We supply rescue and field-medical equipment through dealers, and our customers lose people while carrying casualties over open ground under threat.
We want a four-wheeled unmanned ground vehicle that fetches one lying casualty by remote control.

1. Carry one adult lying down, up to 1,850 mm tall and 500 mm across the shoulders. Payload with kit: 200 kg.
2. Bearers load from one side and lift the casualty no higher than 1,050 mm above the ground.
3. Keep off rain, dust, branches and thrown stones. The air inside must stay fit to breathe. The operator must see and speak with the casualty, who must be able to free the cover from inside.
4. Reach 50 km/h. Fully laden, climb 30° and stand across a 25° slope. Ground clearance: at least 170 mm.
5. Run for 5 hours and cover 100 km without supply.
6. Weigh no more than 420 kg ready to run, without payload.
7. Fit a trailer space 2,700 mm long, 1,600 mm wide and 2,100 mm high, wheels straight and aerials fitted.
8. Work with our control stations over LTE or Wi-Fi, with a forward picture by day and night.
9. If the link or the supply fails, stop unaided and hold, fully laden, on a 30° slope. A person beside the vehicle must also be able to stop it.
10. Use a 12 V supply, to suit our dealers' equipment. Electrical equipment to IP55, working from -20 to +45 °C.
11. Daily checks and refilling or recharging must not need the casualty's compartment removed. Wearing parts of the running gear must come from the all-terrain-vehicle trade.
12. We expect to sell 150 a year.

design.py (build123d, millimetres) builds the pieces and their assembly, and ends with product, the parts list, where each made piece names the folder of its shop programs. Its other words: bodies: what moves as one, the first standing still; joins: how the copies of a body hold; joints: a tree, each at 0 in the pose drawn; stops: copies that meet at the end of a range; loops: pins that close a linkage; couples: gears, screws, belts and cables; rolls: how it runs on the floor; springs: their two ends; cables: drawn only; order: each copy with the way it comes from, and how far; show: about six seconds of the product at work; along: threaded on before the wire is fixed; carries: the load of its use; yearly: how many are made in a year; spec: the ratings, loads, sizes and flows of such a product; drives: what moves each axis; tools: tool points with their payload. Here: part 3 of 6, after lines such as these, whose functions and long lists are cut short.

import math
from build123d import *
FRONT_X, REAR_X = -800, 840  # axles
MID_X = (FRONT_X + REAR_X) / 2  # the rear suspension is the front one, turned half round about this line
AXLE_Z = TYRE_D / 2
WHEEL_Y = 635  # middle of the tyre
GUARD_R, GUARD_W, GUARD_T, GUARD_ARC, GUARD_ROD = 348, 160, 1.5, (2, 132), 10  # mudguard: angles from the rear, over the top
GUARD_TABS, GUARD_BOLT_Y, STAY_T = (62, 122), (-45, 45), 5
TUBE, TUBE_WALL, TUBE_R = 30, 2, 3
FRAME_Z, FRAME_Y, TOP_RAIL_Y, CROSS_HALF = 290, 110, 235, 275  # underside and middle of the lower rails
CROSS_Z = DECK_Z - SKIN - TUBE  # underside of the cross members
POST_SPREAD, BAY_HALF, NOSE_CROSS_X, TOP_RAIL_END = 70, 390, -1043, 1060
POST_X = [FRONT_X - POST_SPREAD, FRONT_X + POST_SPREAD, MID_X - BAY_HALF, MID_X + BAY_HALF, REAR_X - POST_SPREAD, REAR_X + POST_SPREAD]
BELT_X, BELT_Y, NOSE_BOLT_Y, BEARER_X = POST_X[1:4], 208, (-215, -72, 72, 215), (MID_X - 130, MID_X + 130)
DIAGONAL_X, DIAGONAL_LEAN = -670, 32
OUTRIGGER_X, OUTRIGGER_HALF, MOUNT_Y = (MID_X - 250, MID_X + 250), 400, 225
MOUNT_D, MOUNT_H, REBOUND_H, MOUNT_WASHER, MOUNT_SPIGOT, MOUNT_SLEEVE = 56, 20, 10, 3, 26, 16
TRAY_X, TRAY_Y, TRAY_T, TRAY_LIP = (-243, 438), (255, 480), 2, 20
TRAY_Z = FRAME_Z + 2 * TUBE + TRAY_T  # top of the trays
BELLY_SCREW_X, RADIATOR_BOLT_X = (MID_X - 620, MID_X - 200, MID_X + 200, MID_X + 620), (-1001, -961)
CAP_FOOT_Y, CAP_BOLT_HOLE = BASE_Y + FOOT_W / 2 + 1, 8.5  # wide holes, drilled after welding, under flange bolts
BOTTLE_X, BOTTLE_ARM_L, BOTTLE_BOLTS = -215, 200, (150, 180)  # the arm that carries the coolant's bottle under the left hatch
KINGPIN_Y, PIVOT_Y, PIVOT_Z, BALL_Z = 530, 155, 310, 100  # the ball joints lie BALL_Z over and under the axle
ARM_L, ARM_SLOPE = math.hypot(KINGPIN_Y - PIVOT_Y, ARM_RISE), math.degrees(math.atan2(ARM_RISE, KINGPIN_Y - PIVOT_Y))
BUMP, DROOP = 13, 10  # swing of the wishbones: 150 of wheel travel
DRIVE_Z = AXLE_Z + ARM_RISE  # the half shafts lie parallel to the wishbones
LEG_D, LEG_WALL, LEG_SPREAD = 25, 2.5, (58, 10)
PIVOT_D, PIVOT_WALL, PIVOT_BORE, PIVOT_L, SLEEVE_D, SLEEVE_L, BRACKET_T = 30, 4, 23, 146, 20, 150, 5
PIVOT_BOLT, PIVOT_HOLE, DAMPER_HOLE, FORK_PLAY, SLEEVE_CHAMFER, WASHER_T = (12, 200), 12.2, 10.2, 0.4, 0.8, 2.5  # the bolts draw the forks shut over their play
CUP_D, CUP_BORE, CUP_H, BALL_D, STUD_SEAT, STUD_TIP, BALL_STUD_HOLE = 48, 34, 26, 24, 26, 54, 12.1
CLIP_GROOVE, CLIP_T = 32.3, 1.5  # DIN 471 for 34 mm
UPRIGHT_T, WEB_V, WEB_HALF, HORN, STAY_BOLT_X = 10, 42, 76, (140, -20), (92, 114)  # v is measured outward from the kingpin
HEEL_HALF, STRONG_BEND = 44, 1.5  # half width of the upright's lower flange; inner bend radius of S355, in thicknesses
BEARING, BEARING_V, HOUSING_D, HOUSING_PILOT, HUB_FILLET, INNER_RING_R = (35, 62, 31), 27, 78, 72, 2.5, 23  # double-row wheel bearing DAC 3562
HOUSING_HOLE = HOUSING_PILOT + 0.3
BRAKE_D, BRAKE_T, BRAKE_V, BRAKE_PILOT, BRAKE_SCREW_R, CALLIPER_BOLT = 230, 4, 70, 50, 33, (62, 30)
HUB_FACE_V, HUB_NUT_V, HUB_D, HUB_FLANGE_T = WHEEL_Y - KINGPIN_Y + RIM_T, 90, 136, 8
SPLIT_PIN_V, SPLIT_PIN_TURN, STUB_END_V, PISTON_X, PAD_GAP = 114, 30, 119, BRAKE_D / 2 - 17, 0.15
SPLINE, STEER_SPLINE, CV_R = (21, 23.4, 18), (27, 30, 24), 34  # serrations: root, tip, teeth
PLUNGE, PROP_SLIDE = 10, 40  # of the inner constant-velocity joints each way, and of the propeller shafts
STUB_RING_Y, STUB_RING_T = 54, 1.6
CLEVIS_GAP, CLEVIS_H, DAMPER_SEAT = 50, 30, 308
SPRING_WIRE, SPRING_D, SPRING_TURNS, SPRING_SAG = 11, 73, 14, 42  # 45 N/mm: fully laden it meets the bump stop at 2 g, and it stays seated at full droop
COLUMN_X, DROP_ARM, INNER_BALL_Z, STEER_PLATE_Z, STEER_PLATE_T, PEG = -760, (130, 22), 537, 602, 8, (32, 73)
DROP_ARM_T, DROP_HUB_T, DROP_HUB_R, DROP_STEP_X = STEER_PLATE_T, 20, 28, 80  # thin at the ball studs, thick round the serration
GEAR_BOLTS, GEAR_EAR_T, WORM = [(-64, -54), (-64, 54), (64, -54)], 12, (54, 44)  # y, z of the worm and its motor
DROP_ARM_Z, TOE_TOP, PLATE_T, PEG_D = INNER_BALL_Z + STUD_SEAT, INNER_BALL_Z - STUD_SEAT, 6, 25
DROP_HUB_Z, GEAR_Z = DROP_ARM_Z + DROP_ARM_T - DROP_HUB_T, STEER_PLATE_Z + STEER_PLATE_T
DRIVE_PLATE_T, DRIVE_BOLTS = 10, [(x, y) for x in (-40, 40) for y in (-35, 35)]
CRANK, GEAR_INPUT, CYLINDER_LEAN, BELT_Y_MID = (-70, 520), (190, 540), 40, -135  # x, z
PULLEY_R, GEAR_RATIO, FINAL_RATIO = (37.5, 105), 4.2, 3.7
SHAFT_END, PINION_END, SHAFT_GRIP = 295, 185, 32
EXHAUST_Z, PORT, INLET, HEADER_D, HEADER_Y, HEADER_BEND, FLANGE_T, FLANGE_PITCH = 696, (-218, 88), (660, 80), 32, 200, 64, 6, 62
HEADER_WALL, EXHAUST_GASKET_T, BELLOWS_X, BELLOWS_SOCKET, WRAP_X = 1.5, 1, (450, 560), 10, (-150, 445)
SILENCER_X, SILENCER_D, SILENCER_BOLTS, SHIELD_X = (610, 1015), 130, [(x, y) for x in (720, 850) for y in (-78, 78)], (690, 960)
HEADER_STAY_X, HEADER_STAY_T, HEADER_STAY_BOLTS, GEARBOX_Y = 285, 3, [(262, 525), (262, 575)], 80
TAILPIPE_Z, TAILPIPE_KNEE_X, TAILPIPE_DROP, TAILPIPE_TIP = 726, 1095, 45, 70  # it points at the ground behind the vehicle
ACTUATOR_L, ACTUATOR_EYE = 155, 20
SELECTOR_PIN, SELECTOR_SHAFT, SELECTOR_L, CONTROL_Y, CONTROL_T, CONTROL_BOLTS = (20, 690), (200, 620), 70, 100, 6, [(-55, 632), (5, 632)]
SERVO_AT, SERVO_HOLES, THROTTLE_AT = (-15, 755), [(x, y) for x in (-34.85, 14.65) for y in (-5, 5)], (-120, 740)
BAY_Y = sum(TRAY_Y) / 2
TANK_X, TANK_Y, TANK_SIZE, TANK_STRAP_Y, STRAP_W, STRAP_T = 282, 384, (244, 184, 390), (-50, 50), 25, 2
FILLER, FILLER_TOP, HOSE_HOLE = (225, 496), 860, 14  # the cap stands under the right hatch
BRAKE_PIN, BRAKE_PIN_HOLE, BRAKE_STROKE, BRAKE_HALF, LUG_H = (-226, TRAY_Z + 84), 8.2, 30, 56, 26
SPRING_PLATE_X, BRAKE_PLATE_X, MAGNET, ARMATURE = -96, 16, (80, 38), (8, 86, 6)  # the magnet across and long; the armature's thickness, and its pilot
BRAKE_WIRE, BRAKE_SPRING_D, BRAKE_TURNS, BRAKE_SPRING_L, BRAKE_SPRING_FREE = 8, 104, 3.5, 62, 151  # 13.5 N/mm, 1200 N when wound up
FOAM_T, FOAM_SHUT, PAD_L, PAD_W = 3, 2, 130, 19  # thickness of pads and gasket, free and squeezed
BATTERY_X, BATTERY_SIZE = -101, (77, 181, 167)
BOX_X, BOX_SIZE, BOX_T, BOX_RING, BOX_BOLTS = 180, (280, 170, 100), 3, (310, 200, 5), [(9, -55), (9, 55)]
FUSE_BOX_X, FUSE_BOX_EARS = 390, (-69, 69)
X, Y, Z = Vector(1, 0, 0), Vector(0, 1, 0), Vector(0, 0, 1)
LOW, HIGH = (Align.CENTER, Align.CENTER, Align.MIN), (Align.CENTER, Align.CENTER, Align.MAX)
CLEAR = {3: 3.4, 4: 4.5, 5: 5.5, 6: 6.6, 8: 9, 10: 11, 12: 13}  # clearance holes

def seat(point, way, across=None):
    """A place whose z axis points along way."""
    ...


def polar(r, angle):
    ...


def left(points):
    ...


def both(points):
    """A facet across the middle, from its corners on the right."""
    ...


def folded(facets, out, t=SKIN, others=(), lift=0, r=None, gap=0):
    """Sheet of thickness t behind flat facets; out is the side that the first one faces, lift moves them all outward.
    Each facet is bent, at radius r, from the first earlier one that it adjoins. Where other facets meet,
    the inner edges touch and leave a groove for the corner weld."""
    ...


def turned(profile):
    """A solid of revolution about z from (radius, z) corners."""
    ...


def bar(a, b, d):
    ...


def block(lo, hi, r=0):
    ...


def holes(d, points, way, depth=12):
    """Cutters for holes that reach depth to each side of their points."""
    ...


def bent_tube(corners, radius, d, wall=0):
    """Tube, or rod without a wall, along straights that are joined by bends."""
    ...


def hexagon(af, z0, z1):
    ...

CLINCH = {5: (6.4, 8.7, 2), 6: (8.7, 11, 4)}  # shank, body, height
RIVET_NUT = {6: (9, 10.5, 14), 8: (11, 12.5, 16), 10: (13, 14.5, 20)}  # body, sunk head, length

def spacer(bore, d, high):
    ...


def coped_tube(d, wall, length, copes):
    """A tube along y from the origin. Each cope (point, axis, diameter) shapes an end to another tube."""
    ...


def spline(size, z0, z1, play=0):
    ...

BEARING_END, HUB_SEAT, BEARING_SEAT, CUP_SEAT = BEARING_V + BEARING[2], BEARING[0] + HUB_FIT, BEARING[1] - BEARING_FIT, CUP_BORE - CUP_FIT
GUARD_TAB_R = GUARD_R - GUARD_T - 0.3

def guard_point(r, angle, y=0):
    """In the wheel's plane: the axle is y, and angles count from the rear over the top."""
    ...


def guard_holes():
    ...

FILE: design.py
def make_guard_bead():
    """A tube along each edge of the mudguard."""
    a0, a1 = GUARD_ARC
    with BuildPart() as p:
        with BuildSketch(Plane.XY.rotated((0, -a0, 0))):
            with Locations((GUARD_R + GUARD_ROD / 2, 0)):
                Circle(GUARD_ROD / 2)
                Circle(GUARD_ROD / 2 - GUARD_T, mode=Mode.SUBTRACT)
        revolve(axis=Axis((0, 0, 0), -Y), revolution_arc=a1 - a0)
    return p.part


def make_guard_stay_right():
    """From the upright's front horn up the inside of the tyre; the origin is on the kingpin."""
    top, wheel = BALL_Z - STUD_SEAT, WHEEL_Y - KINGPIN_Y
    tips = [[guard_point(GUARD_TAB_R - STAY_T, a, STAY_T) + guard_point(14, a + turn) for turn in (-90, 90)] for a in GUARD_TABS]
    heel = [Vector(-x, STAY_T, top) for x in (STAY_BOLT_X[1] + 12, STAY_BOLT_X[0] - 42)]
    plate = [*tips[0], Vector(-20, STAY_T, 245), *tips[1], *heel, Vector(-45, STAY_T, 165), Vector(40, STAY_T, 205)]
    flange = lambda edge, reach: [*edge, *(c + Y * reach for c in edge[::-1])]
    with BuildPart() as p:
        add(folded([plate, *(flange(t, wheel + 58) for t in tips), flange(heel, -40)], Y, STAY_T, r=STRONG_BEND * STAY_T))
        add([h.moved(Pos(0, wheel, 0)) for h in guard_holes()], mode=Mode.SUBTRACT)
        add(holes(CLEAR[8], [(-x, HORN[1], top) for x in STAY_BOLT_X], Z, 6), mode=Mode.SUBTRACT)
    return p.part


# ================================================================ suspension and steering: y points outward
def make_upright():
    """A folded C for all four corners; one horn takes the tie rod, the other the mudguard's stay"""
    z, (hx, hy) = BALL_Z - STUD_SEAT, HORN
    across = lambda half, level: [(x, y, level) for x, y in half] + [(-x, y, level) for x, y in half[::-1]]
    edge = [(HEEL_HALF, -z), (HEEL_HALF, -47), (WEB_HALF, -42), (WEB_HALF, z)]
    web = [(x, WEB_V, h) for x, h in edge] + [(-x, WEB_V, h) for x, h in edge[::-1]]
    upper = across([(WEB_HALF, WEB_V), (WEB_HALF, 12), (hx + 8, hy + 17), (hx + 17, hy + 8), (hx + 17, hy - 8), (hx + 8, hy - 17)], z)
    lower = across([(HEEL_HALF, WEB_V), (HEEL_HALF, -2), (14, -17)], -z)
    with BuildPart() as p:
        add(folded([web, upper, lower], Y, UPRIGHT_T, r=STRONG_BEND * UPRIGHT_T))
        add(holes(HOUSING_HOLE, [(0, WEB_V, 0)], Y), mode=Mode.SUBTRACT)
        add(holes(CLEAR[8], [(i * CALLIPER_BOLT[0], WEB_V, j * CALLIPER_BOLT[1]) for i in (-1, 1) for j in (-1, 1)], Y), mode=Mode.SUBTRACT)
        add(holes(BALL_STUD_HOLE, [(0, 0, z), (0, 0, -z), (hx, hy, z), (-hx, hy, z)], Z), mode=Mode.SUBTRACT)
        add(holes(CLEAR[8], [(s * x, hy, z) for x in STAY_BOLT_X for s in (-1, 1)], Z), mode=Mode.SUBTRACT)
    return p.part


LEG_SPLAY = math.degrees(math.atan2(LEG_SPREAD[0] - LEG_SPREAD[1], ARM_L))
LEG_AT = Pos(LEG_SPREAD[0], 0, 0) * Rot(0, 0, LEG_SPLAY) * Pos(0, 5, 0)  # in the wishbone, whose pivot is the x axis
LEG_L = 378
LEG_COPES = [((LEG_AT.inverse() * Pos(LEG_SPREAD[0], 0, 0)).position, Vector(*polar(1, -LEG_SPLAY), 0), PIVOT_D), ((LEG_AT.inverse() * Pos(0, ARM_L, 0)).position, Z, CUP_D)]


def make_wishbone_leg():
    return coped_tube(LEG_D, LEG_WALL, LEG_L, LEG_COPES)


def plain_tube(d, bore, length):
    with BuildPart() as p:
        Cylinder(d / 2, length)
        Hole(bore / 2)
    return p.part


def make_pivot_tube():
    with BuildPart() as p:
        add(plain_tube(PIVOT_D, PIVOT_BORE, PIVOT_L))
        add(holes(6, [(0, PIVOT_D / 2, 0)], Y, 6), mode=Mode.SUBTRACT)
    return p.part


def make_pivot_sleeve():
    with BuildPart() as p:
        add(plain_tube(SLEEVE_D, PIVOT_HOLE, SLEEVE_L))
        chamfer(p.edges().filter_by(GeomType.CIRCLE).group_by(SortBy.RADIUS)[-1], SLEEVE_CHAMFER)
    return p.part


def make_pivot_bush():
    with BuildPart() as p:
        add(turned([(SLEEVE_D / 2 + 0.06, 1.5), (15, 1.5), (15, 0), (PIVOT_BORE / 2 + 0.03, 0), (PIVOT_BORE / 2 + 0.03, -20), (SLEEVE_D / 2 + 0.06, -20)]))
    return p.part


def make_joint_cup():
    with BuildPart() as p:
        add(plain_tube(CUP_D, CUP_SEAT, CUP_H))
        chamfer(p.edges().group_by(Axis.Z)[-1].sort_by(SortBy.RADIUS)[0], 0.8)
    return p.part


def socket_room():
    """Room for a ball and for the swing of its neck."""
    return Solid.make_sphere(BALL_D / 2 + 0.04) + turned([(0, 5), (9.4, 5), (16, 16), (0, 16)])


def make_ball_joint():
    r, groove, low = CUP_BORE / 2, CLIP_GROOVE / 2, -CUP_H / 2
    with BuildPart() as p:
        add(turned([(0, -18), (r - 1.5, -18), (r, -16.5), (r, low - CLIP_T - 0.1), (groove, low - CLIP_T - 0.1), (groove, low), (r, low), (r, -low), (20, -low), (20, 15), (0, 15)]))
        add(socket_room(), mode=Mode.SUBTRACT)
    return p.part


def make_joint_clip():
    with BuildPart() as p:
        with BuildSketch():
            with Locations((0, 0.8)):
                Circle(19.2)
            Circle(CLIP_GROOVE / 2, mode=Mode.SUBTRACT)
            Rectangle(4, 40, align=(Align.CENTER, Align.MAX), mode=Mode.SUBTRACT)
        extrude(amount=-CLIP_T)
    return p.part


STUD_OUTLINE = [(0, 0), (6, 0), (6, 20), (9, 23), (9, STUD_SEAT), (6, STUD_SEAT), (6, STUD_TIP), (0, STUD_TIP)]


def make_ball_stud():
    """The nut clamps the plate on its shoulder, over a plain shank; a key holds it by the socket in its tip."""
    with BuildPart() as p:
        Sphere(BALL_D / 2)
        add(turned(STUD_OUTLINE))
        add(hexagon(5, STUD_TIP - 6, STUD_TIP), mode=Mode.SUBTRACT)
    return p.part


def ball_boot(top, r, tilt):
    """Its skirt is pressed over the socket's top, and its lip hugs a stud that leans toward +x."""
    lean, skirt = Rot(0, tilt, 0), r + 1.2
    cone = lambda low, high, z: Solid.make_loft([Wire.make_circle(low, Plane.XY.offset(top)), Wire.make_circle(high, Plane.XY.offset(z)).moved(lean)])
    with BuildPart() as p:
        add([cone(skirt, 10.5, STUD_SEAT - 1.5), turned([(r, top - 1.8), (skirt, top - 1.8), (skirt, top), (r, top)])])
        add([cone(r - 3, 7, 19), turned(STUD_OUTLINE).moved(lean)], mode=Mode.SUBTRACT)
    return p.part


def make_ball_joint_boot():
    return ball_boot(15, 20, ARM_SLOPE)


ROD_END_SHANK = (31, 37, 56)  # lock nut, tube, tip


def make_tie_rod_end():
    with BuildPart() as p:
        add([turned([(0, -15), (13, -15), (17, -10), (17, 11), (0, 11)]), bar((10, 0, 0), (26, 0, 0), 17), bar((26, 0, 0), (ROD_END_SHANK[2], 0, 0), 12)])
        add(socket_room(), mode=Mode.SUBTRACT)
    return p.part


TIE_SPAN = Vector(COLUMN_X + DROP_ARM[0] - FRONT_X - HORN[0], KINGPIN_Y + HORN[1] - DROP_ARM[1], INNER_BALL_Z - AXLE_Z - BALL_Z)
BUNG_L, BUNG_THREAD = 26, 22
TIE_ROD_L, TIE_ROD_D, TIE_ROD_BORE, TIE_ROD_TAP = round(TIE_SPAN.length) - 2 * ROD_END_SHANK[1] - BUNG_L, 18, 10, 26


def make_rod_end_boot():
    return ball_boot(11, 17, math.degrees(math.asin(TIE_SPAN.Z / TIE_SPAN.length)))


def make_tie_rod():
    with BuildPart() as p:
        add(plain_tube(TIE_ROD_D, TIE_ROD_BORE, TIE_ROD_L))
        add(holes(12, [(0, 0, -TIE_ROD_L / 2)], Z, TIE_ROD_TAP), mode=Mode.SUBTRACT)
    return p.part


def make_tie_rod_bung():
    """Its left-hand thread makes the rod a turnbuckle, which a spanner sets by this hexagon"""
    with BuildPart() as p:
        add([hexagon(19, 0, BUNG_L), bar((0, 0, -6), (0, 0, 0), TIE_ROD_BORE - 0.4)])
        add(bar((0, 0, BUNG_L - BUNG_THREAD), (0, 0, BUNG_L), 12), mode=Mode.SUBTRACT)
    return p.part


def clevis(gap, wide, high, pin):
    """A folded U on z = 0 with a pin hole along x at the height high, which is drilled in line after welding."""
    x, y = (gap + FORK_PLAY) / 2 + BRACKET_T, wide / 2
    ear = lambda s: [(s * x, -y, 0), (s * x, y, 0), (s * x, y, high + 6), (s * x, y - 11, high + 17), (s * x, 11 - y, high + 17), (s * x, -y, high + 6)]
    with BuildPart() as p:
        add(folded([[(-x, -y, 0), (x, -y, 0), (x, y, 0), (-x, y, 0)], ear(1), ear(-1)], -Z, BRACKET_T, r=STRONG_BEND * BRACKET_T))
        add(holes(pin, [(0, 0, high)], X, gap), mode=Mode.SUBTRACT)
    return p.part


def make_pivot_bracket():
    """MIG-welded all round, with the groove behind each bend filled flush, so that the ears stand on the tube"""
    return clevis(SLEEVE_L, 40, PIVOT_Y - FRAME_Y - TUBE / 2, PIVOT_HOLE)


def make_damper_clevis():
    return clevis(CLEVIS_GAP, 38, CLEVIS_H, DAMPER_HOLE)


def damper_ends(swing=0):
    """The upper and the lower eye at a corner."""
    arm = Pos(0, PIVOT_Y, PIVOT_Z + 2 * BALL_Z) * Rot(swing - ARM_SLOPE, 0, 0)
    return Vector(0, TOP_RAIL_Y, CROSS_Z - TUBE - CLEVIS_H), (arm * Pos(0, DAMPER_SEAT, LEG_D / 2 + CLEVIS_H)).position


DAMPER_SHUT, DAMPER_L, DAMPER_OPEN = ((a - b).length for a, b in map(damper_ends, (BUMP, 0, -DROOP)))
DAMPER_BODY, DAMPER_D, SPRING_SEAT, COLLAR_T = 215, 42, 56, 10
SPRING_L = DAMPER_L - 2 * SPRING_SEAT


def make_damper_body():
    """z runs from the upper eye down the damper; the piston meets the guide at full droop."""
    with BuildPart() as p:
        add([bar((-12, 0, 0), (12, 0, 0), 30), bar((0, 0, 5), (0, 0, 34), 20)])
        add(turned([(0, 32), (DAMPER_D / 2, 32), (DAMPER_D / 2, DAMPER_BODY), (7.05, DAMPER_BODY), (7.05, DAMPER_BODY - 25), (17, DAMPER_BODY - 25), (17, 44), (0, 44)]))
        add(holes(18.1, [(0, 0, 0)], X, 20), mode=Mode.SUBTRACT)
    return p.part


def make_damper_rod():
    """z runs from the lower eye up the rod; the buffer meets the body at full bump."""
    piston, buffer = DAMPER_OPEN - DAMPER_BODY + 25, DAMPER_SHUT - DAMPER_BODY
    with BuildPart() as p:
        add([bar((-12, 0, 0), (12, 0, 0), 30), bar((0, 0, 5), (0, 0, SPRING_SEAT - 5), 20)])
        add(turned([(0, SPRING_SEAT - 7), (38, SPRING_SEAT - 7), (38, SPRING_SEAT), (19, SPRING_SEAT), (17, buffer), (7, buffer), (7, piston), (16.9, piston), (16.9, piston + 14), (0, piston + 14)]))
        add(holes(18.1, [(0, 0, 0)], X, 20), mode=Mode.SUBTRACT)
    return p.part


def make_spring_collar():
    """Screwed onto the damper's body, it sets the spring's preload."""
    with BuildPart() as p:
        add(turned([(DAMPER_D / 2, SPRING_SEAT - COLLAR_T), (38, SPRING_SEAT - COLLAR_T), (38, SPRING_SEAT), (DAMPER_D / 2, SPRING_SEAT)]))
        with PolarLocations(38, 6):
            Box(8, 6, 2 * SPRING_SEAT, mode=Mode.SUBTRACT)
    return p.part


def make_damper_sleeve():
    """A top hat; one goes into each side of an eye."""
    with BuildPart() as p:
        add(turned([(5.1, 0), (9, 0), (9, 12.1), (11, 12.1), (11, CLEVIS_GAP / 2 - SLEEVE_CHAMFER), (11 - SLEEVE_CHAMFER, CLEVIS_GAP / 2), (5.1, CLEVIS_GAP / 2)]))
    return p.part


def make_damper_spring():
    """The room that the coil takes at ride height."""
    with BuildPart() as p:
        Cylinder(SPRING_D / 2, SPRING_L, align=LOW)
        Hole(SPRING_D / 2 - SPRING_WIRE)
    return p.part


def make_drop_arm():
    (reach, half), r = DROP_ARM, DROP_HUB_R
    with BuildPart() as p:
        with BuildSketch() as s:
            Polygon((-r, -r), (DROP_STEP_X + 8, -r), (reach - 15, -half - 17), (reach + 17, -half - 17), (reach + 17, half + 17), (reach - 15, half + 17), (DROP_STEP_X + 8, r), (-r, r), align=None)
            fillet(s.vertices(), 14)
            with Locations((reach, half), (reach, -half)):
                Circle(BALL_STUD_HOLE / 2, mode=Mode.SUBTRACT)
        extrude(amount=DROP_HUB_T)
        add([block((DROP_STEP_X, -60, 0), (reach + 20, 60, DROP_HUB_T - DROP_ARM_T)), spline(STEER_SPLINE, 0, DROP_HUB_T)], mode=Mode.SUBTRACT)
    return p.part


def make_steering_gear():
    """Worm gear motor with an angle sensor on top; it stands on z = 0"""
    with BuildPart() as p:
        add(turned([(0, 0), (72, 0), (72, 62), (58, 72), (28, 72), (28, 92), (0, 92)]))
        add([bar((-50, *WORM), (62, *WORM), 46), bar((60, *WORM), (215, *WORM), 78), bar((215, *WORM), (226, *WORM), 36)])
        with BuildSketch():
            for x, y in GEAR_BOLTS:
                SlotCenterPoint((0.8 * x, 0.8 * y), (x, y), 26)
            with Locations(*GEAR_BOLTS):
                Circle(CLEAR[8] / 2, mode=Mode.SUBTRACT)
        extrude(amount=GEAR_EAR_T)
        add(turned([(0, 0), (17.05, 0), (17.05, 20), (52, 20), (52, 52), (17.05, 52), (17.05, 68), (0, 68)]), mode=Mode.SUBTRACT)
    return p.part


STEER_THREAD = (DROP_HUB_Z - GEAR_Z, DROP_HUB_Z - GEAR_Z - 24)


def make_steering_shaft():
    """The output with its worm wheel, which slips on it under a blow; the sensor reads the shaft"""
    arm, tip = STEER_THREAD
    with BuildPart() as p:
        add(turned([(0, tip), (12, tip), (12, arm + DROP_HUB_T), (17, arm + DROP_HUB_T), (17, 20.1), (51, 20.1), (51, 51.9), (17, 51.9), (17, 67), (0, 67)]))
        add(spline(STEER_SPLINE, arm + 0.5, arm + DROP_HUB_T))
    return p.part


def make_steering_nut():
    with BuildPart() as p:
        add([turned([(0, 0), (24, 0), (24, 3), (16, 5), (16, 21), (0, 21)]), hexagon(36, 3, 16)])
        Hole(12)
    return p.part


# ================================================================ frame: square tube and plate, welded
def square_tube(x0, x1, nuts=(), face=1):
    """A length along x. nuts: (x, thread) of the rivet nuts in its upper (1) or lower (-1) wall."""
    with BuildPart() as p:
        with BuildSketch(Plane.YZ.offset(x0)):
            RectangleRounded(TUBE, TUBE, TUBE_R)
            RectangleRounded(TUBE - 2 * TUBE_WALL, TUBE - 2 * TUBE_WALL, TUBE_R - TUBE_WALL, mode=Mode.SUBTRACT)
        extrude(amount=x1 - x0)
        for x, d in nuts:
            with Locations(seat((x, 0, face * TUBE / 2), Z * face)):
                CounterSinkHole(RIVET_NUT[d][0] / 2, RIVET_NUT[d][1] / 2, 5, 90)
    return p.part


TUBES = {  # ends, rivet nuts and the wall that they sit in
    "Lower rail": (POST_X[0] - TUBE / 2, POST_X[-1] + TUBE / 2, [(x, 6) for x in BELLY_SCREW_X], -1),
    "Top rail": (NOSE_CROSS_X - TUBE / 2, TOP_RAIL_END, [(x, 6) for x in RADIATOR_BOLT_X], -1),
    "Post": (FRAME_Z + TUBE, CROSS_Z, [], 1),
    "Cross member": (-CROSS_HALF, CROSS_HALF, [(s * CAP_FOOT_Y, 6) for s in (-1, 1)], 1),
    "Belt cross member": (-CROSS_HALF, CROSS_HALF, [(s * y, d) for s in (-1, 1) for y, d in ((CAP_FOOT_Y, 6), (BELT_Y, 8))], 1),
    "Nose cross member": (-CROSS_HALF, CROSS_HALF, [(y, 6) for y in NOSE_BOLT_Y], 1),
    "Floor bearer": (-TOP_RAIL_Y - TUBE / 2, TOP_RAIL_Y + TUBE / 2, [], 1),
    "Outrigger": (-OUTRIGGER_HALF, OUTRIGGER_HALF, [(s * MOUNT_Y, 10) for s in (-1, 1)], 1),
    "Bottle arm": (0, BOTTLE_ARM_L, [(x, 6) for x in BOTTLE_BOLTS], 1),
}


def make_lower_rail():
    return square_tube(*TUBES["Lower rail"])


def make_top_rail():
    return square_tube(*TUBES["Top rail"])


def make_post():
    return square_tube(*TUBES["Post"])

def make_cross_member():
    return square_tube(*TUBES["Cross member"])


def make_belt_cross_member():
    return square_tube(*TUBES["Belt cross member"])


def make_nose_cross_member():
    return square_tube(*TUBES["Nose cross member"])


def make_floor_bearer():
    return square_tube(*TUBES["Floor bearer"])


def make_outrigger():
    return square_tube(*TUBES["Outrigger"])


def make_bottle_arm():
    return square_tube(*TUBES["Bottle arm"])


DIAGONAL_L = (POST_X[2] - TUBE / 2 - DIAGONAL_X) / math.sin(math.radians(DIAGONAL_LEAN))


def make_diagonal():
    """Mitred to stand on the lower rail and lean on a post."""
    with BuildPart() as p:
        add(square_tube(-TUBE, DIAGONAL_L + TUBE))
        split(bisect_by=Plane((0, 0, 0), z_dir=(*polar(1, -DIAGONAL_LEAN), 0)))
        split(bisect_by=Plane((DIAGONAL_L, 0, 0), z_dir=(*polar(1, 90 - DIAGONAL_LEAN), 0)), keep=Keep.BOTTOM)
    return p.part


def plate(x0, x1, half, t, drilled, r=3):
    """A flat plate on z = 0 with holes (x, y, diameter)."""
    with BuildPart() as p:
        with BuildSketch():
            with Locations(((x0 + x1) / 2, 0)):
                RectangleRounded(x1 - x0, 2 * half, r)
            for x, y, d in drilled:
                with Locations((x, y)):
                    Circle(d / 2, mode=Mode.SUBTRACT)
        extrude(amount=t)
    return p.part


BETWEEN = FRAME_Y - TUBE / 2  # half the room between the rails


def make_drive_plate():
    return plate(-80, 80, BETWEEN, DRIVE_PLATE_T, [(x, y, CLEAR[10]) for x, y in DRIVE_BOLTS] + [(0, 0, 44)])


def make_steering_plate():
    return plate(POST_X[0] - COLUMN_X - 18, 80, BETWEEN, STEER_PLATE_T, [(0, 0, 38), (-92, 0, 50)] + [(x, y, 8) for x, y in GEAR_BOLTS])


def make_steering_stop():
    with BuildPart() as p:
        Cylinder(PEG_D / 2, STEER_PLATE_Z - DROP_HUB_Z, align=HIGH)
    return p.part


TOE_X = 2 * MID_X - COLUMN_X - DROP_ARM[0]


def make_toe_plate():
    """Holds the rear toe links where the drop arm holds the front ones, and carries the silencer."""
    half = [(TOE_X - 20, DROP_ARM[1] + 20), (TOE_X + 16, DROP_ARM[1] + 20), (TOE_X + 34, BETWEEN), (POST_X[-1] + 18, BETWEEN)]
    with BuildPart() as p:
        with BuildSketch() as s:
            Polygon(*[(x, -y) for x, y in half], *half[::-1], align=None)
            fillet(s.vertices(), 4)
            for d, spots in ((BALL_STUD_HOLE, [(TOE_X, y * DROP_ARM[1]) for y in (-1, 1)]), (6, SILENCER_BOLTS), (84, [(780, 0), (875, 0)])):
                with Locations(*spots):
                    Circle(d / 2, mode=Mode.SUBTRACT)
        extrude(amount=STEER_PLATE_T)
    return p.part


BATTERY_SPAN = 2 * BATTERY_SIZE[0]
strap_feet = lambda length: [s * (length / 2 + 18) for s in (-1, 1)]
TRAY_NUTS = {  # x and y of the clinch nuts
    -1: [(BATTERY_X + x, -BAY_Y) for x in strap_feet(BATTERY_SPAN)] + [(BOX_X + x, y - BAY_Y) for x, y in BOX_BOLTS] + [(FUSE_BOX_X, y - BAY_Y) for y in FUSE_BOX_EARS],
    1: [(TANK_X + x, TANK_Y + y) for x in strap_feet(TANK_SIZE[0]) for y in TANK_STRAP_Y],
}


def tray(side):
    line = [(TRAY_Y[0], TRAY_LIP), (TRAY_Y[0], 0), (TRAY_Y[1], 0), (TRAY_Y[1], TRAY_LIP)]
    strips = [[(x, side * y, TRAY_Z - TRAY_T + z) for x, (y, z) in zip((*TRAY_X, *TRAY_X[::-1]), (a, a, b, b))] for a, b in zip(line, line[1:])]
    with BuildPart() as p:
        add(folded([strips[1], strips[0], strips[2]], -Z, TRAY_T))
        add(holes(CLINCH[6][0], [(x, y, TRAY_Z) for x, y in TRAY_NUTS[side]], Z), mode=Mode.SUBTRACT)
    return p.part


def make_electrics_tray():
    return tray(-1)


def make_tank_tray():
    return tray(1)


def strap_line(length, high):
    """The middle of a strap over a load of that length and height."""
    half, foot = length / 2, STRAP_T / 2
    side = [(half + 30, foot), (half + 0.1 + foot, foot), (half + 0.1 + foot, high + FOAM_SHUT + foot)]
    return [(-x, z) for x, z in side] + side[::-1]


def strap(length, high):
    line = strap_line(length, high)
    strips = [[(a[0], -STRAP_W / 2, a[1]), (a[0], STRAP_W / 2, a[1]), (b[0], STRAP_W / 2, b[1]), (b[0], -STRAP_W / 2, b[1])] for a, b in zip(line, line[1:])]
    with BuildPart() as p:
        add(folded([strips[k] for k in (2, 1, 3, 0, 4)], -Z, STRAP_T, lift=STRAP_T / 2))
        add(holes(CLEAR[6], [(x, 0, 0) for x in strap_feet(length)], Z), mode=Mode.SUBTRACT)
    return p.part


def make_foam_pad():
    """It sticks under a strap or on a stop, and is drawn unsqueezed."""
    with BuildPart() as p:
        Box(PAD_L, PAD_W, FOAM_T, align=HIGH)
    return p.part


def make_battery_stop():
    """It stands on the tray at each end of the batteries; a pad on it takes up their tolerance."""
    return plate(-PAD_L / 2, PAD_L / 2, PAD_W / 2, PLATE_T, [], 1)


def make_battery_strap():
    return strap(BATTERY_SPAN, BATTERY_SIZE[2])


def make_tank_strap():
    return strap(TANK_SIZE[0], TANK_SIZE[2])


def along_y(at, d, y0, y1):
    return bar((at[0], y0, at[1]), (at[0], y1, at[1]), d)


def oval(a, ra, b, rb, y0, y1):
    """Two circles in the x-z plane and the straights between them, from y0 to y1."""
    way = Vector(b[0] - a[0], 0, b[1] - a[1])
    turn = math.degrees(math.acos((ra - rb) / way.length))
    u, spokes = way.normalized(), [way.normalized().rotate(Axis.Y, s * turn) for s in (1, -1)]
    p, q = Vector(a[0], y0, a[1]), Vector(b[0], y0, b[1])
    rim = [Edge.make_three_point_arc(p + spokes[0] * ra, p - u * ra, p + spokes[1] * ra), Edge.make_three_point_arc(q + spokes[0] * rb, q + u * rb, q + spokes[1] * rb)]
    return Solid.extrude(Face(Wire(rim + [Edge.make_line(p + s * ra, q + s * rb) for s in spokes])), Y * (y1 - y0))


CYLINDER = Pos(CRANK[0], 10, CRANK[1]) * Rot(0, -CYLINDER_LEAN, 0)
ENGINE_FEET = [(x, s * MOUNT_Y) for x in OUTRIGGER_X for s in (-1, 1)]
FOOT_Z, ENGINE_FOOT_T = FRAME_Z + 2 * TUBE + MOUNT_H, 12
COVER_R, COVER_Y, DUCT_D, DUCT_L = (102, 128), (-88, -196), 60, 18
GEAR_R = (79, 50)  # the gears between the gearbox's input and its output
WATER_IN, WATER_OUT = Vector(-155, 125, 470), Vector(-262, -84, 700)
ENGINE_TAPS = [(PORT[0] + s * FLANGE_PITCH / 2, PORT[1], EXHAUST_Z) for s in (-1, 1)] + [(x, CONTROL_Y, z) for x, z in CONTROL_BOLTS] + [(x, GEARBOX_Y, z) for x, z in HEADER_STAY_BOLTS]


def make_engine():
    """Crankcase and gearbox with the cylinder, head, magneto cover, starter, water pump and feet."""
    with BuildPart() as p:
        add(oval(CRANK, 108, GEAR_INPUT, 112, -75, GEARBOX_Y))
        add(block((-190, -68, 350), (232, 72, 520), 24))
        add([block((-62, -62, 70), (62, 62, 200), 16).moved(CYLINDER), block((-74, -70, 195), (74, 70, 265), 10).moved(CYLINDER), block((-54, -56, 255), (54, 56, 290), 14).moved(CYLINDER)])
        add([along_y(CRANK, 172, 70, 132), along_y(CRANK, 90, 130, 146), along_y((58, 470), 66, 70, 170), along_y((WATER_IN.X, WATER_IN.Z), 64, 60, WATER_IN.Y), along_y((WATER_OUT.X, WATER_OUT.Z), 34, WATER_OUT.Y, -50)])
        add(oval(CRANK, COVER_R[0] + 4, GEAR_INPUT, COVER_R[1] + 4, COVER_Y[0], -74))
        add(bar((MID_X - SHAFT_END + SHAFT_GRIP + 3, 0, DRIVE_Z), (MID_X + SHAFT_END - SHAFT_GRIP - 3, 0, DRIVE_Z), 66))
        for x in OUTRIGGER_X:
            add([block((x - 18, -MOUNT_Y, FOOT_Z), (x + 18, MOUNT_Y, FOOT_Z + ENGINE_FOOT_T)), block((x - 8, -MOUNT_Y + 34, FOOT_Z), (x + 8, MOUNT_Y - 34, FOOT_Z + 28))])
            add([bar((x, y, FOOT_Z), (x, y, FOOT_Z + ENGINE_FOOT_T), MOUNT_D) for y in (-MOUNT_Y, MOUNT_Y)])
            add(block((min(x, MID_X), -50, FOOT_Z + 2), (max(x, MID_X), 50, FOOT_Z + 22)))
        add([block((PORT[0] - 44, 60, EXHAUST_Z - 24), (PORT[0] + 44, PORT[1], EXHAUST_Z + 24)), block((-72, 40, 590), (22, CONTROL_Y, 648)), along_y(SELECTOR_SHAFT, 32, 60, CONTROL_Y - 1)])
        add([bar((-205, 10, THROTTLE_AT[1]), (20, 10, THROTTLE_AT[1]), 48), along_y(THROTTLE_AT, 34, -20, 79), block((60, -60, 600), (250, 50, 675))])
        add([along_y(CRANK, 30.1, -90, 110), along_y(CRANK, 150, -40, 60), along_y(GEAR_INPUT, 25.1, -90, 60), along_y(GEAR_INPUT, 2 * GEAR_R[0] + 2, -12, 12)], mode=Mode.SUBTRACT)
        add([bar((-300, 0, DRIVE_Z), (340, 0, DRIVE_Z), 28.1), bar((GEAR_INPUT[0] - 12, 0, DRIVE_Z), (GEAR_INPUT[0] + 12, 0, DRIVE_Z), 2 * GEAR_R[1] + 2)], mode=Mode.SUBTRACT)
        add([along_y(SELECTOR_SHAFT, 14.1, 50, CONTROL_Y), along_y(SELECTOR_SHAFT, 24, 50, 58), along_y(THROTTLE_AT, 8.1, -10, 80), along_y(THROTTLE_AT, 16, -10, -4), along_y((PORT[0], EXHAUST_Z), HEADER_D - 3, 30, PORT[1])], mode=Mode.SUBTRACT)
        add(holes(MOUNT_SPIGOT, [(x, y, FOOT_Z) for x, y in ENGINE_FEET], Z, 15), mode=Mode.SUBTRACT)
        add(holes(8, ENGINE_TAPS, Y, 20), mode=Mode.SUBTRACT)
    return p.part


def pulley(at, pitch, rim, back):
    """Two cones on a hub, for a belt that runs at the radius pitch."""
    gap = lambda r: 14 + (r - pitch) * 0.25
    root = pitch - 14
    section = [(0, -back), (root + 16, -back), (rim, -gap(rim) - 5), (rim, -gap(rim)), (root, -gap(root)), (root, gap(root)), (rim, gap(rim)), (rim, gap(rim) + 4), (root, 38), (0, 38)]
    return turned(section).moved(seat((at[0], BELT_Y_MID, at[1]), Y))


def make_crankshaft():
    """With its webs, and the variator's driving pulley."""
    with BuildPart() as p:
        add([along_y(CRANK, 30, -100, 109), along_y(CRANK, 140, -39.9, 59.9), pulley(CRANK, PULLEY_R[0], 92, 54)])
    return p.part


def make_gearbox_input():
    """With the variator's driven pulley."""
    with BuildPart() as p:
        add([along_y(GEAR_INPUT, 25, -100, 59), along_y(GEAR_INPUT, 2 * GEAR_R[0], -11.9, 11.9), pulley(GEAR_INPUT, PULLEY_R[1], 116, 50)])
    return p.part


def make_variator_belt():
    loop = lambda grow, half: oval(CRANK, PULLEY_R[0] + grow, GEAR_INPUT, PULLEY_R[1] + grow, BELT_Y_MID - half, BELT_Y_MID + half)
    with BuildPart() as p:
        add(loop(6, 12.5))
        add(loop(-6, 13), mode=Mode.SUBTRACT)
    return p.part


def make_variator_cover():
    """The driving pulley draws cooling air in at the front stub, and drives it over the belt and out at the rear one; its vanes are left off"""
    ducts = lambda d: [bar((0, 0, 0), way * (r + DUCT_L), d).moved(Pos(x, BELT_Y_MID, z)) for (x, z), r, way in zip((CRANK, GEAR_INPUT), COVER_R, (Z, X))]
    with BuildPart() as p:
        add(oval(CRANK, COVER_R[0], GEAR_INPUT, COVER_R[1], COVER_Y[1], COVER_Y[0]))
        chamfer(p.faces().sort_by(Axis.Y)[0].edges(), 6)
        add(ducts(DUCT_D))
        add([oval(CRANK, COVER_R[0] - 5, GEAR_INPUT, COVER_R[1] - 5, COVER_Y[1] + 4, COVER_Y[0]), *ducts(DUCT_D - 6)], mode=Mode.SUBTRACT)
    return p.part


def make_airbox():
    with BuildPart() as p:
        add(block((20, -150, 675), (300, 60, 778), 16))
        add(bar((290, -90, 725), (335, -90, 725), 56))
        add([block((24, -146, 679), (296, 56, 774), 12), bar((280, -90, 725), (335, -90, 725), 50)], mode=Mode.SUBTRACT)
    return p.part


def along_x(shape):
    return shape.moved(Rot(0, 90, 0))


def make_gearbox_output():
    """It runs through the gearbox and is splined at both ends; the origin is on its axis at the vehicle's middle."""
    plain, gear = SHAFT_END - SHAFT_GRIP, GEAR_INPUT[0] - MID_X
    with BuildPart() as p:
        add([bar((-plain, 0, 0), (plain, 0, 0), 28), bar((gear - 11.9, 0, 0), (gear + 11.9, 0, 0), 2 * GEAR_R[1]), along_x(spline(SPLINE, -SHAFT_END, SHAFT_END))])
    return p.part


PROP_L = MID_X - SHAFT_END - FRONT_X - PINION_END + 2 * SHAFT_GRIP


SLIP_X = 80 - PROP_L / 2  # where the slip yoke's splines begin


def universal_joint(s):
    """With its splined yoke, at the end s of a propeller shaft that lies along x about its middle."""
    end, x = PROP_L / 2, s * (PROP_L / 2 - 58)
    with BuildPart() as p:
        add([bar((s * end, 0, 0), (s * (end - 42), 0, 0), 36), bar((x, -26, 0), (x, 26, 0), 19), bar((x, 0, -26), (x, 0, 26), 19)])
        for lo, hi, w in ((x - 12 * s, x + 22 * s, 0), (x + 12 * s, x - 22 * s, 90)):  # the forks
            fork = block((min(lo, hi), -25, -13), (max(lo, hi), 25, 13), 3) - block((x - 14, -15, -14), (x + 14, 15, 14))
            add(fork.rotate(Axis.X, w))
        add(along_x(spline(SPLINE, *sorted((s * end, s * (end - SHAFT_GRIP - 2))))), mode=Mode.SUBTRACT)
    return p.part


def make_propeller_shaft():
    """The tube, in which the slip yoke slides as the engine moves on its mounts."""
    with BuildPart() as p:
        add([universal_joint(1), bar((SLIP_X + PROP_SLIDE, 0, 0), (PROP_L / 2 - 76, 0, 0), 38)])
        add(along_x(spline(SPLINE, SLIP_X, SLIP_X + 2 * PROP_SLIDE + 70)), mode=Mode.SUBTRACT)
    return p.part


def make_slip_yoke():
    with BuildPart() as p:
        add([universal_joint(-1), along_x(spline(SPLINE, SLIP_X - 4, SLIP_X + PROP_SLIDE + 70))])
    return p.part


SPEED_SENSOR = (80, 0, 56)


def make_final_drive():
    """Bevel gearbox with a self-locking differential, about the middle of its outputs; the pinion points to +x, under the speed sensor."""
    low = FRAME_Z + TUBE - DRIVE_Z
    with BuildPart() as p:
        add([along_y((0, 0), 160, -48, 48), along_y((0, 0), 76, -88, 88), along_x(turned([(0, 40), (44, 40), (40, 100), (33, PINION_END - SHAFT_GRIP - 3), (0, PINION_END - SHAFT_GRIP - 3)]))])
        add([block((-56, -47, low), (56, 47, -45)), bar((SPEED_SENSOR[0], 0, 30), SPEED_SENSOR, 16)])
        add([along_y((0, 0), 40.1, -90, 90), along_y((0, 0), 128, -29, 29), bar((20, 0, 0), (200, 0, 0), 28.1), bar((20, 0, 0), (70, 0, 0), 40), bar((90, 0, 0), (110, 0, 0), 52)], mode=Mode.SUBTRACT)
        add(holes(10, [(x, y, low) for x, y in DRIVE_BOLTS], Z, 24), mode=Mode.SUBTRACT)
    return p.part


def make_pinion():
    with BuildPart() as p:
        add(along_x(turned([(0, 30), (19, 30), (19, 69.9), (14, 69.9), (14, 90.1), (25, 90.1), (25, 109.9), (14, 109.9), (14, PINION_END - SHAFT_GRIP), (0, PINION_END - SHAFT_GRIP)])))
        add(along_x(spline(SPLINE, 120, PINION_END)))
    return p.part


def make_drive_output():
    """A side gear with its splined bore; z points outward."""
    with BuildPart() as p:
        add(turned([(0, 4), (20, 4), (20, 20), (62, 20), (62, 28.9), (20, 28.9), (20, 92), (0, 92)]))
        add([spline(SPLINE, STUB_RING_Y, 92), bar((0, 0, 45), (0, 0, STUB_RING_Y), SPLINE[1] + 1)], mode=Mode.SUBTRACT)
    return p.part


def make_outer_joint():
    """The outer race of the fixed constant-velocity joint, which opens toward -z, and its stub."""
    with BuildPart() as p:
        add(turned([(0, -9), (CV_R - 1.5, -9), (CV_R - 0.5, 0), (CV_R - 2, 11), (27, 20), (INNER_RING_R - 1, BEARING_V), (10, BEARING_V), (10, STUB_END_V), (0, STUB_END_V)]))
        Sphere(23.04, mode=Mode.SUBTRACT)
        add(spline(SPLINE, BEARING_V, HUB_NUT_V - 2, 0.1))
        add(holes(4, [(0, 0, SPLIT_PIN_V)], (*polar(1, SPLIT_PIN_TURN), 0)), mode=Mode.SUBTRACT)
    return p.part


def make_inner_joint():
    """The plunging joint's outer race: the cage slides in its straight bore."""
    mouth, floor, groove = -7 - PLUNGE, 18 + PLUNGE, PIVOT_Y - STUB_RING_Y
    with BuildPart() as p:
        add(turned([(23.04, mouth), (27, mouth), (CV_R - 1.5, -9), (CV_R - 0.5, 0), (CV_R - 2, 11), (30, floor), (15, floor + 8), (15, PIVOT_Y - 92), (0, PIVOT_Y - 92),
                    (0, floor), (16, floor), (23.04, floor - 8)]))
        add(spline(SPLINE, floor + 10, groove))
        add(turned([(0, groove), (8.8, groove), (8.8, groove + STUB_RING_T), (10.3, groove + STUB_RING_T), (10.3, PIVOT_Y - 49), (9.3, PIVOT_Y - 48), (0, PIVOT_Y - 48)]))
    return p.part


def make_stub_ring():
    """It closes in the stub's groove on the way in, and opens behind the side gear's teeth."""
    with BuildPart() as p:
        with BuildSketch():
            Circle(SPLINE[0] / 2 + 0.6)
            Circle(SPLINE[0] / 2 + 0.6 - STUB_RING_T, mode=Mode.SUBTRACT)
            Rectangle(SPLINE[0], 5, align=(Align.MIN, Align.CENTER), mode=Mode.SUBTRACT)
        extrude(amount=STUB_RING_T)
    return p.part


def make_joint_cage():
    """The cage between the two races, without its balls"""
    with BuildPart() as p:
        Sphere(23)
        Box(60, 60, 14, mode=Mode.INTERSECT)
        Sphere(17.04, mode=Mode.SUBTRACT)
    return p.part


def make_half_shaft():
    """Along z from the inner joint, with an inner race at each end."""
    with BuildPart() as p:
        Cylinder(9.5, ARM_L, align=LOW)
        with Locations((0, 0, 0), (0, 0, ARM_L)):
            Sphere(17)
    return p.part


def make_shaft_boot():
    folds = [p for z, r in ((36, 33), (50, 28), (64, 22)) for p in ((r - 6, z - 5), (r, z + 1))]
    with BuildPart() as p:
        add(turned([(9.5, 84), (9.5, CV_R), (21, 28), (31, 17), (CV_R, 6), (37, 6), (35, 18), (29, 27), *folds, (12, 73), (12, 84)]))
    return p.part


MOUNT_STACK = MOUNT_H + ENGINE_FOOT_T + REBOUND_H


def make_engine_mount():
    """The load cushion; the engine's foot is captive between it and the rebound cushion."""
    return spacer(MOUNT_SLEEVE, MOUNT_D, MOUNT_H)


def make_rebound_cushion():
    r, top = MOUNT_SLEEVE / 2, MOUNT_STACK
    with BuildPart() as p:
        add(turned([(r, MOUNT_H), (MOUNT_SPIGOT / 2, MOUNT_H), (MOUNT_SPIGOT / 2, top - REBOUND_H), (MOUNT_D / 2 - 3, top - REBOUND_H), (MOUNT_D / 2 - 3, top), (r, top)]))
    return p.part


def make_mount_sleeve():
    """The bolt clamps through it; its washer keeps the engine in place even if the rubber tears."""
    bore, top = CLEAR[10] / 2, MOUNT_STACK
    with BuildPart() as p:
        add(turned([(bore, 0), (MOUNT_SLEEVE / 2, 0), (MOUNT_SLEEVE / 2, top), (MOUNT_D / 2, top), (MOUNT_D / 2, top + MOUNT_WASHER), (bore, top + MOUNT_WASHER)]))
    return p.part


HEADER, ELBOW = ([(x, y + EXHAUST_GASKET_T + 2, EXHAUST_Z), (x, HEADER_Y, EXHAUST_Z), (end, HEADER_Y, EXHAUST_Z)]
                 for (x, y), end in ((PORT, BELLOWS_X[0] + BELLOWS_SOCKET), (INLET, BELLOWS_X[1] - BELLOWS_SOCKET)))


def make_exhaust_pipe():
    with BuildPart() as p:
        add(bent_tube(HEADER, HEADER_BEND, HEADER_D, HEADER_WALL))
    return p.part


def make_exhaust_elbow():
    with BuildPart() as p:
        add(bent_tube(ELBOW, HEADER_BEND, HEADER_D, HEADER_WALL))
    return p.part


def make_exhaust_bellows():
    """It lets the engine rock on its mounts while the silencer stands still."""
    r, length = HEADER_D / 2, BELLOWS_X[1] - BELLOWS_X[0]
    folds = [(r + high, z + k) for z in range(20, length - 20, 10) for high, k in ((1.5, 0), (7, 2), (7, 6), (1.5, 8))]
    with BuildPart() as p:
        add(turned([(r + 0.1, 0), (r + 1.5, 0), *folds, (r + 1.5, length), (r + 0.1, length)]))
    return p.part


STAY_ROOT = Vector(HEADER_STAY_X, GEARBOX_Y + 24, sum(z for _, z in HEADER_STAY_BOLTS) / 2)
STAY_TIP = Vector(HEADER_STAY_X, HEADER_Y, EXHAUST_Z)


def make_header_stay():
    """Holds the pipe's far end to the gearbox; it gives along the pipe as that grows hot."""
    x, (low, high), side = HEADER_STAY_X, (STAY_ROOT.Z + s * 40 for s in (-1, 1)), (STAY_TIP - STAY_ROOT).normalized().cross(X) * 13
    foot = [(x, GEARBOX_Y, low), (x, GEARBOX_Y, high), (x - 38, GEARBOX_Y, high), (x - 38, GEARBOX_Y, low)]
    with BuildPart() as p:
        add(folded([[foot[1], foot[0], (x, STAY_ROOT.Y, low), STAY_TIP + side, STAY_TIP - side, (x, STAY_ROOT.Y, high)], foot], X, HEADER_STAY_T))
        add(holes(HEADER_D, [STAY_TIP], X) + holes(CLEAR[8], [(at, GEARBOX_Y, z) for at, z in HEADER_STAY_BOLTS], Y), mode=Mode.SUBTRACT)
    return p.part


def make_exhaust_wrap():
    """Keeps the pipe's heat from the firewall and the cables; it parts round the stay."""
    x = HEADER_STAY_X - WRAP_X[0]
    with BuildPart() as p:
        add(spacer(HEADER_D, HEADER_D + 8, WRAP_X[1] - WRAP_X[0]))
        add(block((0, -25, x - 8), (25, 25, x + 5)), mode=Mode.SUBTRACT)
    return p.part


def flange_plate(t, bore):
    return plate(-44, 44, 24, t, [(0, 0, bore)] + [(s * FLANGE_PITCH / 2, 0, CLEAR[8]) for s in (-1, 1)], 18)


def make_exhaust_flange():
    return flange_plate(FLANGE_T, HEADER_D + 0.4)


def make_exhaust_gasket():
    return flange_plate(EXHAUST_GASKET_T, HEADER_D)


TAILPIPE_D, TAILPIPE_BORE, TAILPIPE_BEND, TAILPIPE_SCREW_X = 38, 35, 76, SILENCER_X[1] + 22
TAILPIPE_KNEE = Vector(TAILPIPE_KNEE_X, 0, TAILPIPE_Z)
TAILPIPE = [Vector(SILENCER_X[1] + 4, 0, TAILPIPE_Z), TAILPIPE_KNEE, TAILPIPE_KNEE + (X * TAILPIPE_TIP).rotate(Axis.Y, TAILPIPE_DROP)]
TAILPIPE_SCREW = Vector(TAILPIPE_SCREW_X, 0, TAILPIPE_Z - TAILPIPE_D / 2)


def make_silencer():
    (x0, x1), r = SILENCER_X, SILENCER_D / 2
    axis = Pos(0, 0, EXHAUST_Z) * Rot(0, 90, 0)
    with BuildPart() as p:
        add(turned([(0, x0), (r - 12, x0), (r, x0 + 12), (r, x1 - 12), (r - 12, x1), (0, x1)]).moved(axis))
        add(bar((x1 - 1, 0, TAILPIPE_Z), (x1 + 40, 0, TAILPIPE_Z), TAILPIPE_BORE - 0.3))
        add([block((INLET[0] - 44, INLET[1] - 14, EXHAUST_Z - 22), (INLET[0] + 44, INLET[1], EXHAUST_Z + 22)), along_y((INLET[0], EXHAUST_Z), 36, 50, INLET[1])])
        for x in sorted({x for x, _ in SILENCER_BOLTS}):
            add([block((x - 14, -90, TOE_TOP), (x + 14, 90, TOE_TOP + 4)), block((x - 2, -55, TOE_TOP), (x + 2, 55, EXHAUST_Z - 20))])
        add([bar((x, 0, EXHAUST_Z), (x, 0, EXHAUST_Z + r + 18), 18) for x in SHIELD_X])
        add(turned([(0, x0 + 2), (r - 13, x0 + 2), (r - 2, x0 + 13), (r - 2, x1 - 13), (r - 13, x1 - 2), (0, x1 - 2)]).moved(axis), mode=Mode.SUBTRACT)
        add(bar((x1 - 4, 0, TAILPIPE_Z), (x1 + 40, 0, TAILPIPE_Z), 26), mode=Mode.SUBTRACT)
        add(holes(11, [TAILPIPE_SCREW + Z * 6], Z, 2))
        add([along_y((INLET[0], EXHAUST_Z), HEADER_D - 3, 40, INLET[1]), *holes(6, [TAILPIPE_SCREW + Z * 4], Z, 5)], mode=Mode.SUBTRACT)
        add(holes(8, [(INLET[0] + s * FLANGE_PITCH / 2, INLET[1], EXHAUST_Z) for s in (-1, 1)], Y, 14), mode=Mode.SUBTRACT)
        add(holes(CLEAR[6], [(x, y, TOE_TOP) for x, y in SILENCER_BOLTS], Z) + holes(6, [(x, 0, EXHAUST_Z + r + 18) for x in SHIELD_X], Z, 14), mode=Mode.SUBTRACT)
    return p.part


SHIELD_Z = EXHAUST_Z + SILENCER_D / 2 + 18


def make_heat_shield():
    """Keeps the silencer's heat off the deck."""
    x0, x1 = SILENCER_X
    wing = [(x0, 48, SHIELD_Z), (x1, 48, SHIELD_Z), (x1, 88, SHIELD_Z - 40), (x0, 88, SHIELD_Z - 40)]
    with BuildPart() as p:
        add(folded([both(wing[:2]), wing, left(wing)], -Z))
        add(holes(CLEAR[6], [(x, 0, SHIELD_Z) for x in SHIELD_X], Z), mode=Mode.SUBTRACT)
    return p.part


def make_tailpipe():
    """It slides over the silencer's outlet and is held by a screw from below."""
    with BuildPart() as p:
        add(bent_tube(TAILPIPE, TAILPIPE_BEND, TAILPIPE_D, (TAILPIPE_D - TAILPIPE_BORE) / 2))
        add(holes(CLEAR[6], [TAILPIPE_SCREW], Z, 4), mode=Mode.SUBTRACT)
    return p.part


RADIATOR_X, RADIATOR_Z, RADIATOR_HALF, FAN_R, NECK_Z = (-1002, -960), (520, 795), 200, 125, {-1: 750, 1: 610}
FAN_AT = Vector(RADIATOR_X[1], 0, sum(RADIATOR_Z) / 2)


def make_radiator():
    """Core, side tanks, hangers, and the fan's shroud, finger guard and motor."""
    (x0, x1), (z0, z1), top = RADIATOR_X, RADIATOR_Z, CROSS_Z - TUBE
    with BuildPart() as p:
        add(block((x0, -RADIATOR_HALF + 30, z0), (x1, RADIATOR_HALF - 30, z1)))
        for s in (-1, 1):
            add(block((x0 - 4, s * (RADIATOR_HALF - 18) - 18, z0 - 2), (x1 + 4, s * (RADIATOR_HALF - 18) + 18, top - 2), 5))
            add(block((RADIATOR_BOLT_X[0] - 12, s * (TOP_RAIL_Y - 18) - 30, top - 4), (RADIATOR_BOLT_X[1] + 12, s * (TOP_RAIL_Y - 18) + 30, top)))
            add(bar((x1, s * (RADIATOR_HALF - 18), NECK_Z[s]), (x1 + 30, s * (RADIATOR_HALF - 18), NECK_Z[s]), 20))
        shroud = block((x1, 34 - RADIATOR_HALF, z0), (x1 + 20, RADIATOR_HALF - 34, z1)) - block((x1, 37 - RADIATOR_HALF, z0 + 3), (x1 + 17, RADIATOR_HALF - 37, z1 - 3))
        add(shroud + bar(FAN_AT + X * 18, FAN_AT + X * 48, 2 * FAN_R + 12) - bar(FAN_AT, FAN_AT + X * 48, 2 * FAN_R + 6))
        add([block((42, -FAN_R - 4, -6), (47, FAN_R + 4, 6)).rotate(Axis.X, a).moved(Pos(FAN_AT)) for a in (45, 135)] + [bar(FAN_AT + X * 38, FAN_AT + X * 80, 76)])
        add([along_x(turned([(r, 43), (r + 2, 43), (r + 2, 46), (r, 46)])).moved(Pos(FAN_AT)) for r in range(46, FAN_R, 10)])
        add([bar(FAN_AT + X * 30, FAN_AT + X * 70, 8.1), bar(FAN_AT + X * 50, FAN_AT + X * 70, 50)], mode=Mode.SUBTRACT)
        add(holes(CLEAR[6], [(x, s * TOP_RAIL_Y, top) for x in RADIATOR_BOLT_X for s in (-1, 1)], Z, 5), mode=Mode.SUBTRACT)
    return p.part


def make_fan():
    with BuildPart() as p:
        add(turned([(0, 8), (36, 8), (36, 36), (4, 36), (4, 50.1), (24, 50.1), (24, 69.9), (0, 69.9)]))
        add([block((30, -22, -1), (FAN_R - 3, 22, 1)).moved(Rot(0, 0, 360 / 7 * k) * Pos(0, 0, 22) * Rot(30, 0, 0)) for k in range(7)])
    return p.part


BOTTLE_BOLTS_AT = [(BOTTLE_X, -TOP_RAIL_Y - TUBE / 2 - y, CROSS_Z + 5) for y in BOTTLE_BOLTS]
BOTTLE = ((BOTTLE_X - 28, -522, 770), (BOTTLE_X + 92, -456, 858))
BOTTLE_CAP = Vector(BOTTLE_X + 20, -FILLER[1], BOTTLE[1][2])


def make_coolant_bottle():
    """The circuit's highest point, with the pressure cap; it is filled through the left hatch."""
    with BuildPart() as p:
        add([block(*BOTTLE, 10), bar(BOTTLE_CAP - Z * 4, BOTTLE_CAP + Z * 8, 32), bar(BOTTLE_CAP + Z * 8, BOTTLE_CAP + Z * 24, 44)])
        add(block((BOTTLE_X - 15, BOTTLE[1][1] - 2, CROSS_Z), (BOTTLE_X + 15, BOTTLE_BOLTS_AT[0][1] + 12, CROSS_Z + 5)))
        add([block(Vector(BOTTLE[0]) + (3, 3, 3), Vector(BOTTLE[1]) - (3, 3, 3), 7), *holes(CLEAR[6], BOTTLE_BOLTS_AT, Z)], mode=Mode.SUBTRACT)
    return p.part


TANK_TOP, SPILL_Z = TRAY_Z + TANK_SIZE[2], FILLER_TOP - 46


def make_fuel_tank():
    """Ribs on its top guide the straps; beside them are the pump's flange and the roll-over valve. The neck rises through a spill tray to a sealed cap."""
    (a, b, h), (x, y), spill, cap = TANK_SIZE, (FILLER[0] - TANK_X, FILLER[1] - TANK_Y), SPILL_Z - TRAY_Z, FILLER_TOP - TRAY_Z
    with BuildPart() as p:
        add([block((-a / 2, -b / 2, 0), (a / 2, b / 2, h), 22), bar((50, 0, h - 5), (50, 0, h + 14), 62), bar((-50, 0, h - 5), (-50, 0, h + 20), 28)])
        add([block((-a / 2 + 25, at + s * (STRAP_W / 2 + 2.1) - 2, h - 1), (a / 2 - 25, at + s * (STRAP_W / 2 + 2.1) + 2, h + 6)) for at in TANK_STRAP_Y for s in (-1, 1)])
        add(block((x - 30, y - 32, spill), (x + 48, y + 28, spill + 18), 4) - block((x - 27, y - 29, spill + 3), (x + 45, y + 25, spill + 19)))
        add([block((x - 24, b / 2 - 12, h - 76), (x + 24, y + 24, h - 24), 10), bar((x, y, h - 30), (x, y, cap - 22), 40), bar((x, y, cap - 22), (x, y, cap), 52)])
        add([block((4 - a / 2, 4 - b / 2, 4), (a / 2 - 4, b / 2 - 4, h - 4), 18), block((x - 20, b / 2 - 16, h - 72), (x + 20, y + 20, h - 28), 6), bar((x, y, h - 34), (x, y, cap - 4), 34)], mode=Mode.SUBTRACT)
    return p.part


# ================================================================ brake, selector and throttle actuators
def make_actuator_housing():
    """The rear pin lies along y at the origin, the rod points to +z and the motor lies at -x."""
    with BuildPart() as p:
        with BuildSketch(Plane.XY.offset(14)):
            with Locations((-23, 0)):
                SlotCenterToCenter(46, 54)
        extrude(amount=30)
        add([block((-10, -ACTUATOR_EYE / 2, 0), (10, ACTUATOR_EYE / 2, 15)), along_y((0, 0), 20, -ACTUATOR_EYE / 2, ACTUATOR_EYE / 2), bar((0, 0, 40), (0, 0, ACTUATOR_L - 22), 34), bar((-46, 0, 40), (-46, 0, 128), 50)])
        add(holes(8.1, [(0, 0, 0)], Y) + [bar((0, 0, 40), (0, 0, ACTUATOR_L), 20.1)], mode=Mode.SUBTRACT)
    return p.part


def make_actuator_rod():
    with BuildPart() as p:
        add(bar((0, 0, 41), (0, 0, ACTUATOR_L + 10), ACTUATOR_EYE))
        add(holes(8.1, [(0, 0, ACTUATOR_L)], Y), mode=Mode.SUBTRACT)
    return p.part


BRAKE_AXIS = seat((0, TANK_Y, BRAKE_PIN[1]), X, -Z)  # z is the vehicle's x
ARMATURE_X = SPRING_PLATE_X + PLATE_T + BRAKE_SPRING_L
MAGNET_X, LUG_HALF = ARMATURE_X - ARMATURE[2] - MAGNET[1], (ACTUATOR_EYE + FORK_PLAY) / 2 + BRACKET_T
MAGNET_LEAD_Y, MAGNET_LEAD_HOLE, CYLINDER_BOLT, JACK_HOLE = -30, 10, 26, 44


def make_brake_actuator_rod():
    end = MAGNET_X - BRAKE_PIN[0]
    with BuildPart() as p:
        add(turned([(0, 41), (ACTUATOR_EYE / 2, 41), (ACTUATOR_EYE / 2, end), (5, end), (5, end + 12), (0, end + 12)]))
    return p.part


def make_holding_magnet():
    """By it the actuator draws the armature back against the spring; without current it lets go, and the spring brakes."""
    with BuildPart() as p:
        Cylinder(MAGNET[0] / 2, MAGNET[1], align=LOW)
        Cylinder(5, 15, align=LOW, mode=Mode.SUBTRACT)
    return p.part


def make_armature():
    """The spring bears on its rim at z = 0, round the pilot that the magnet holds."""
    t, pilot, high = ARMATURE
    with BuildPart() as p:
        add(turned([(4, -high), (pilot / 2 - 1, -high), (pilot / 2, 1 - high), (pilot / 2, 0), (BRAKE_SPRING_D / 2, 0), (BRAKE_SPRING_D / 2, t), (4, t)]))
    return p.part
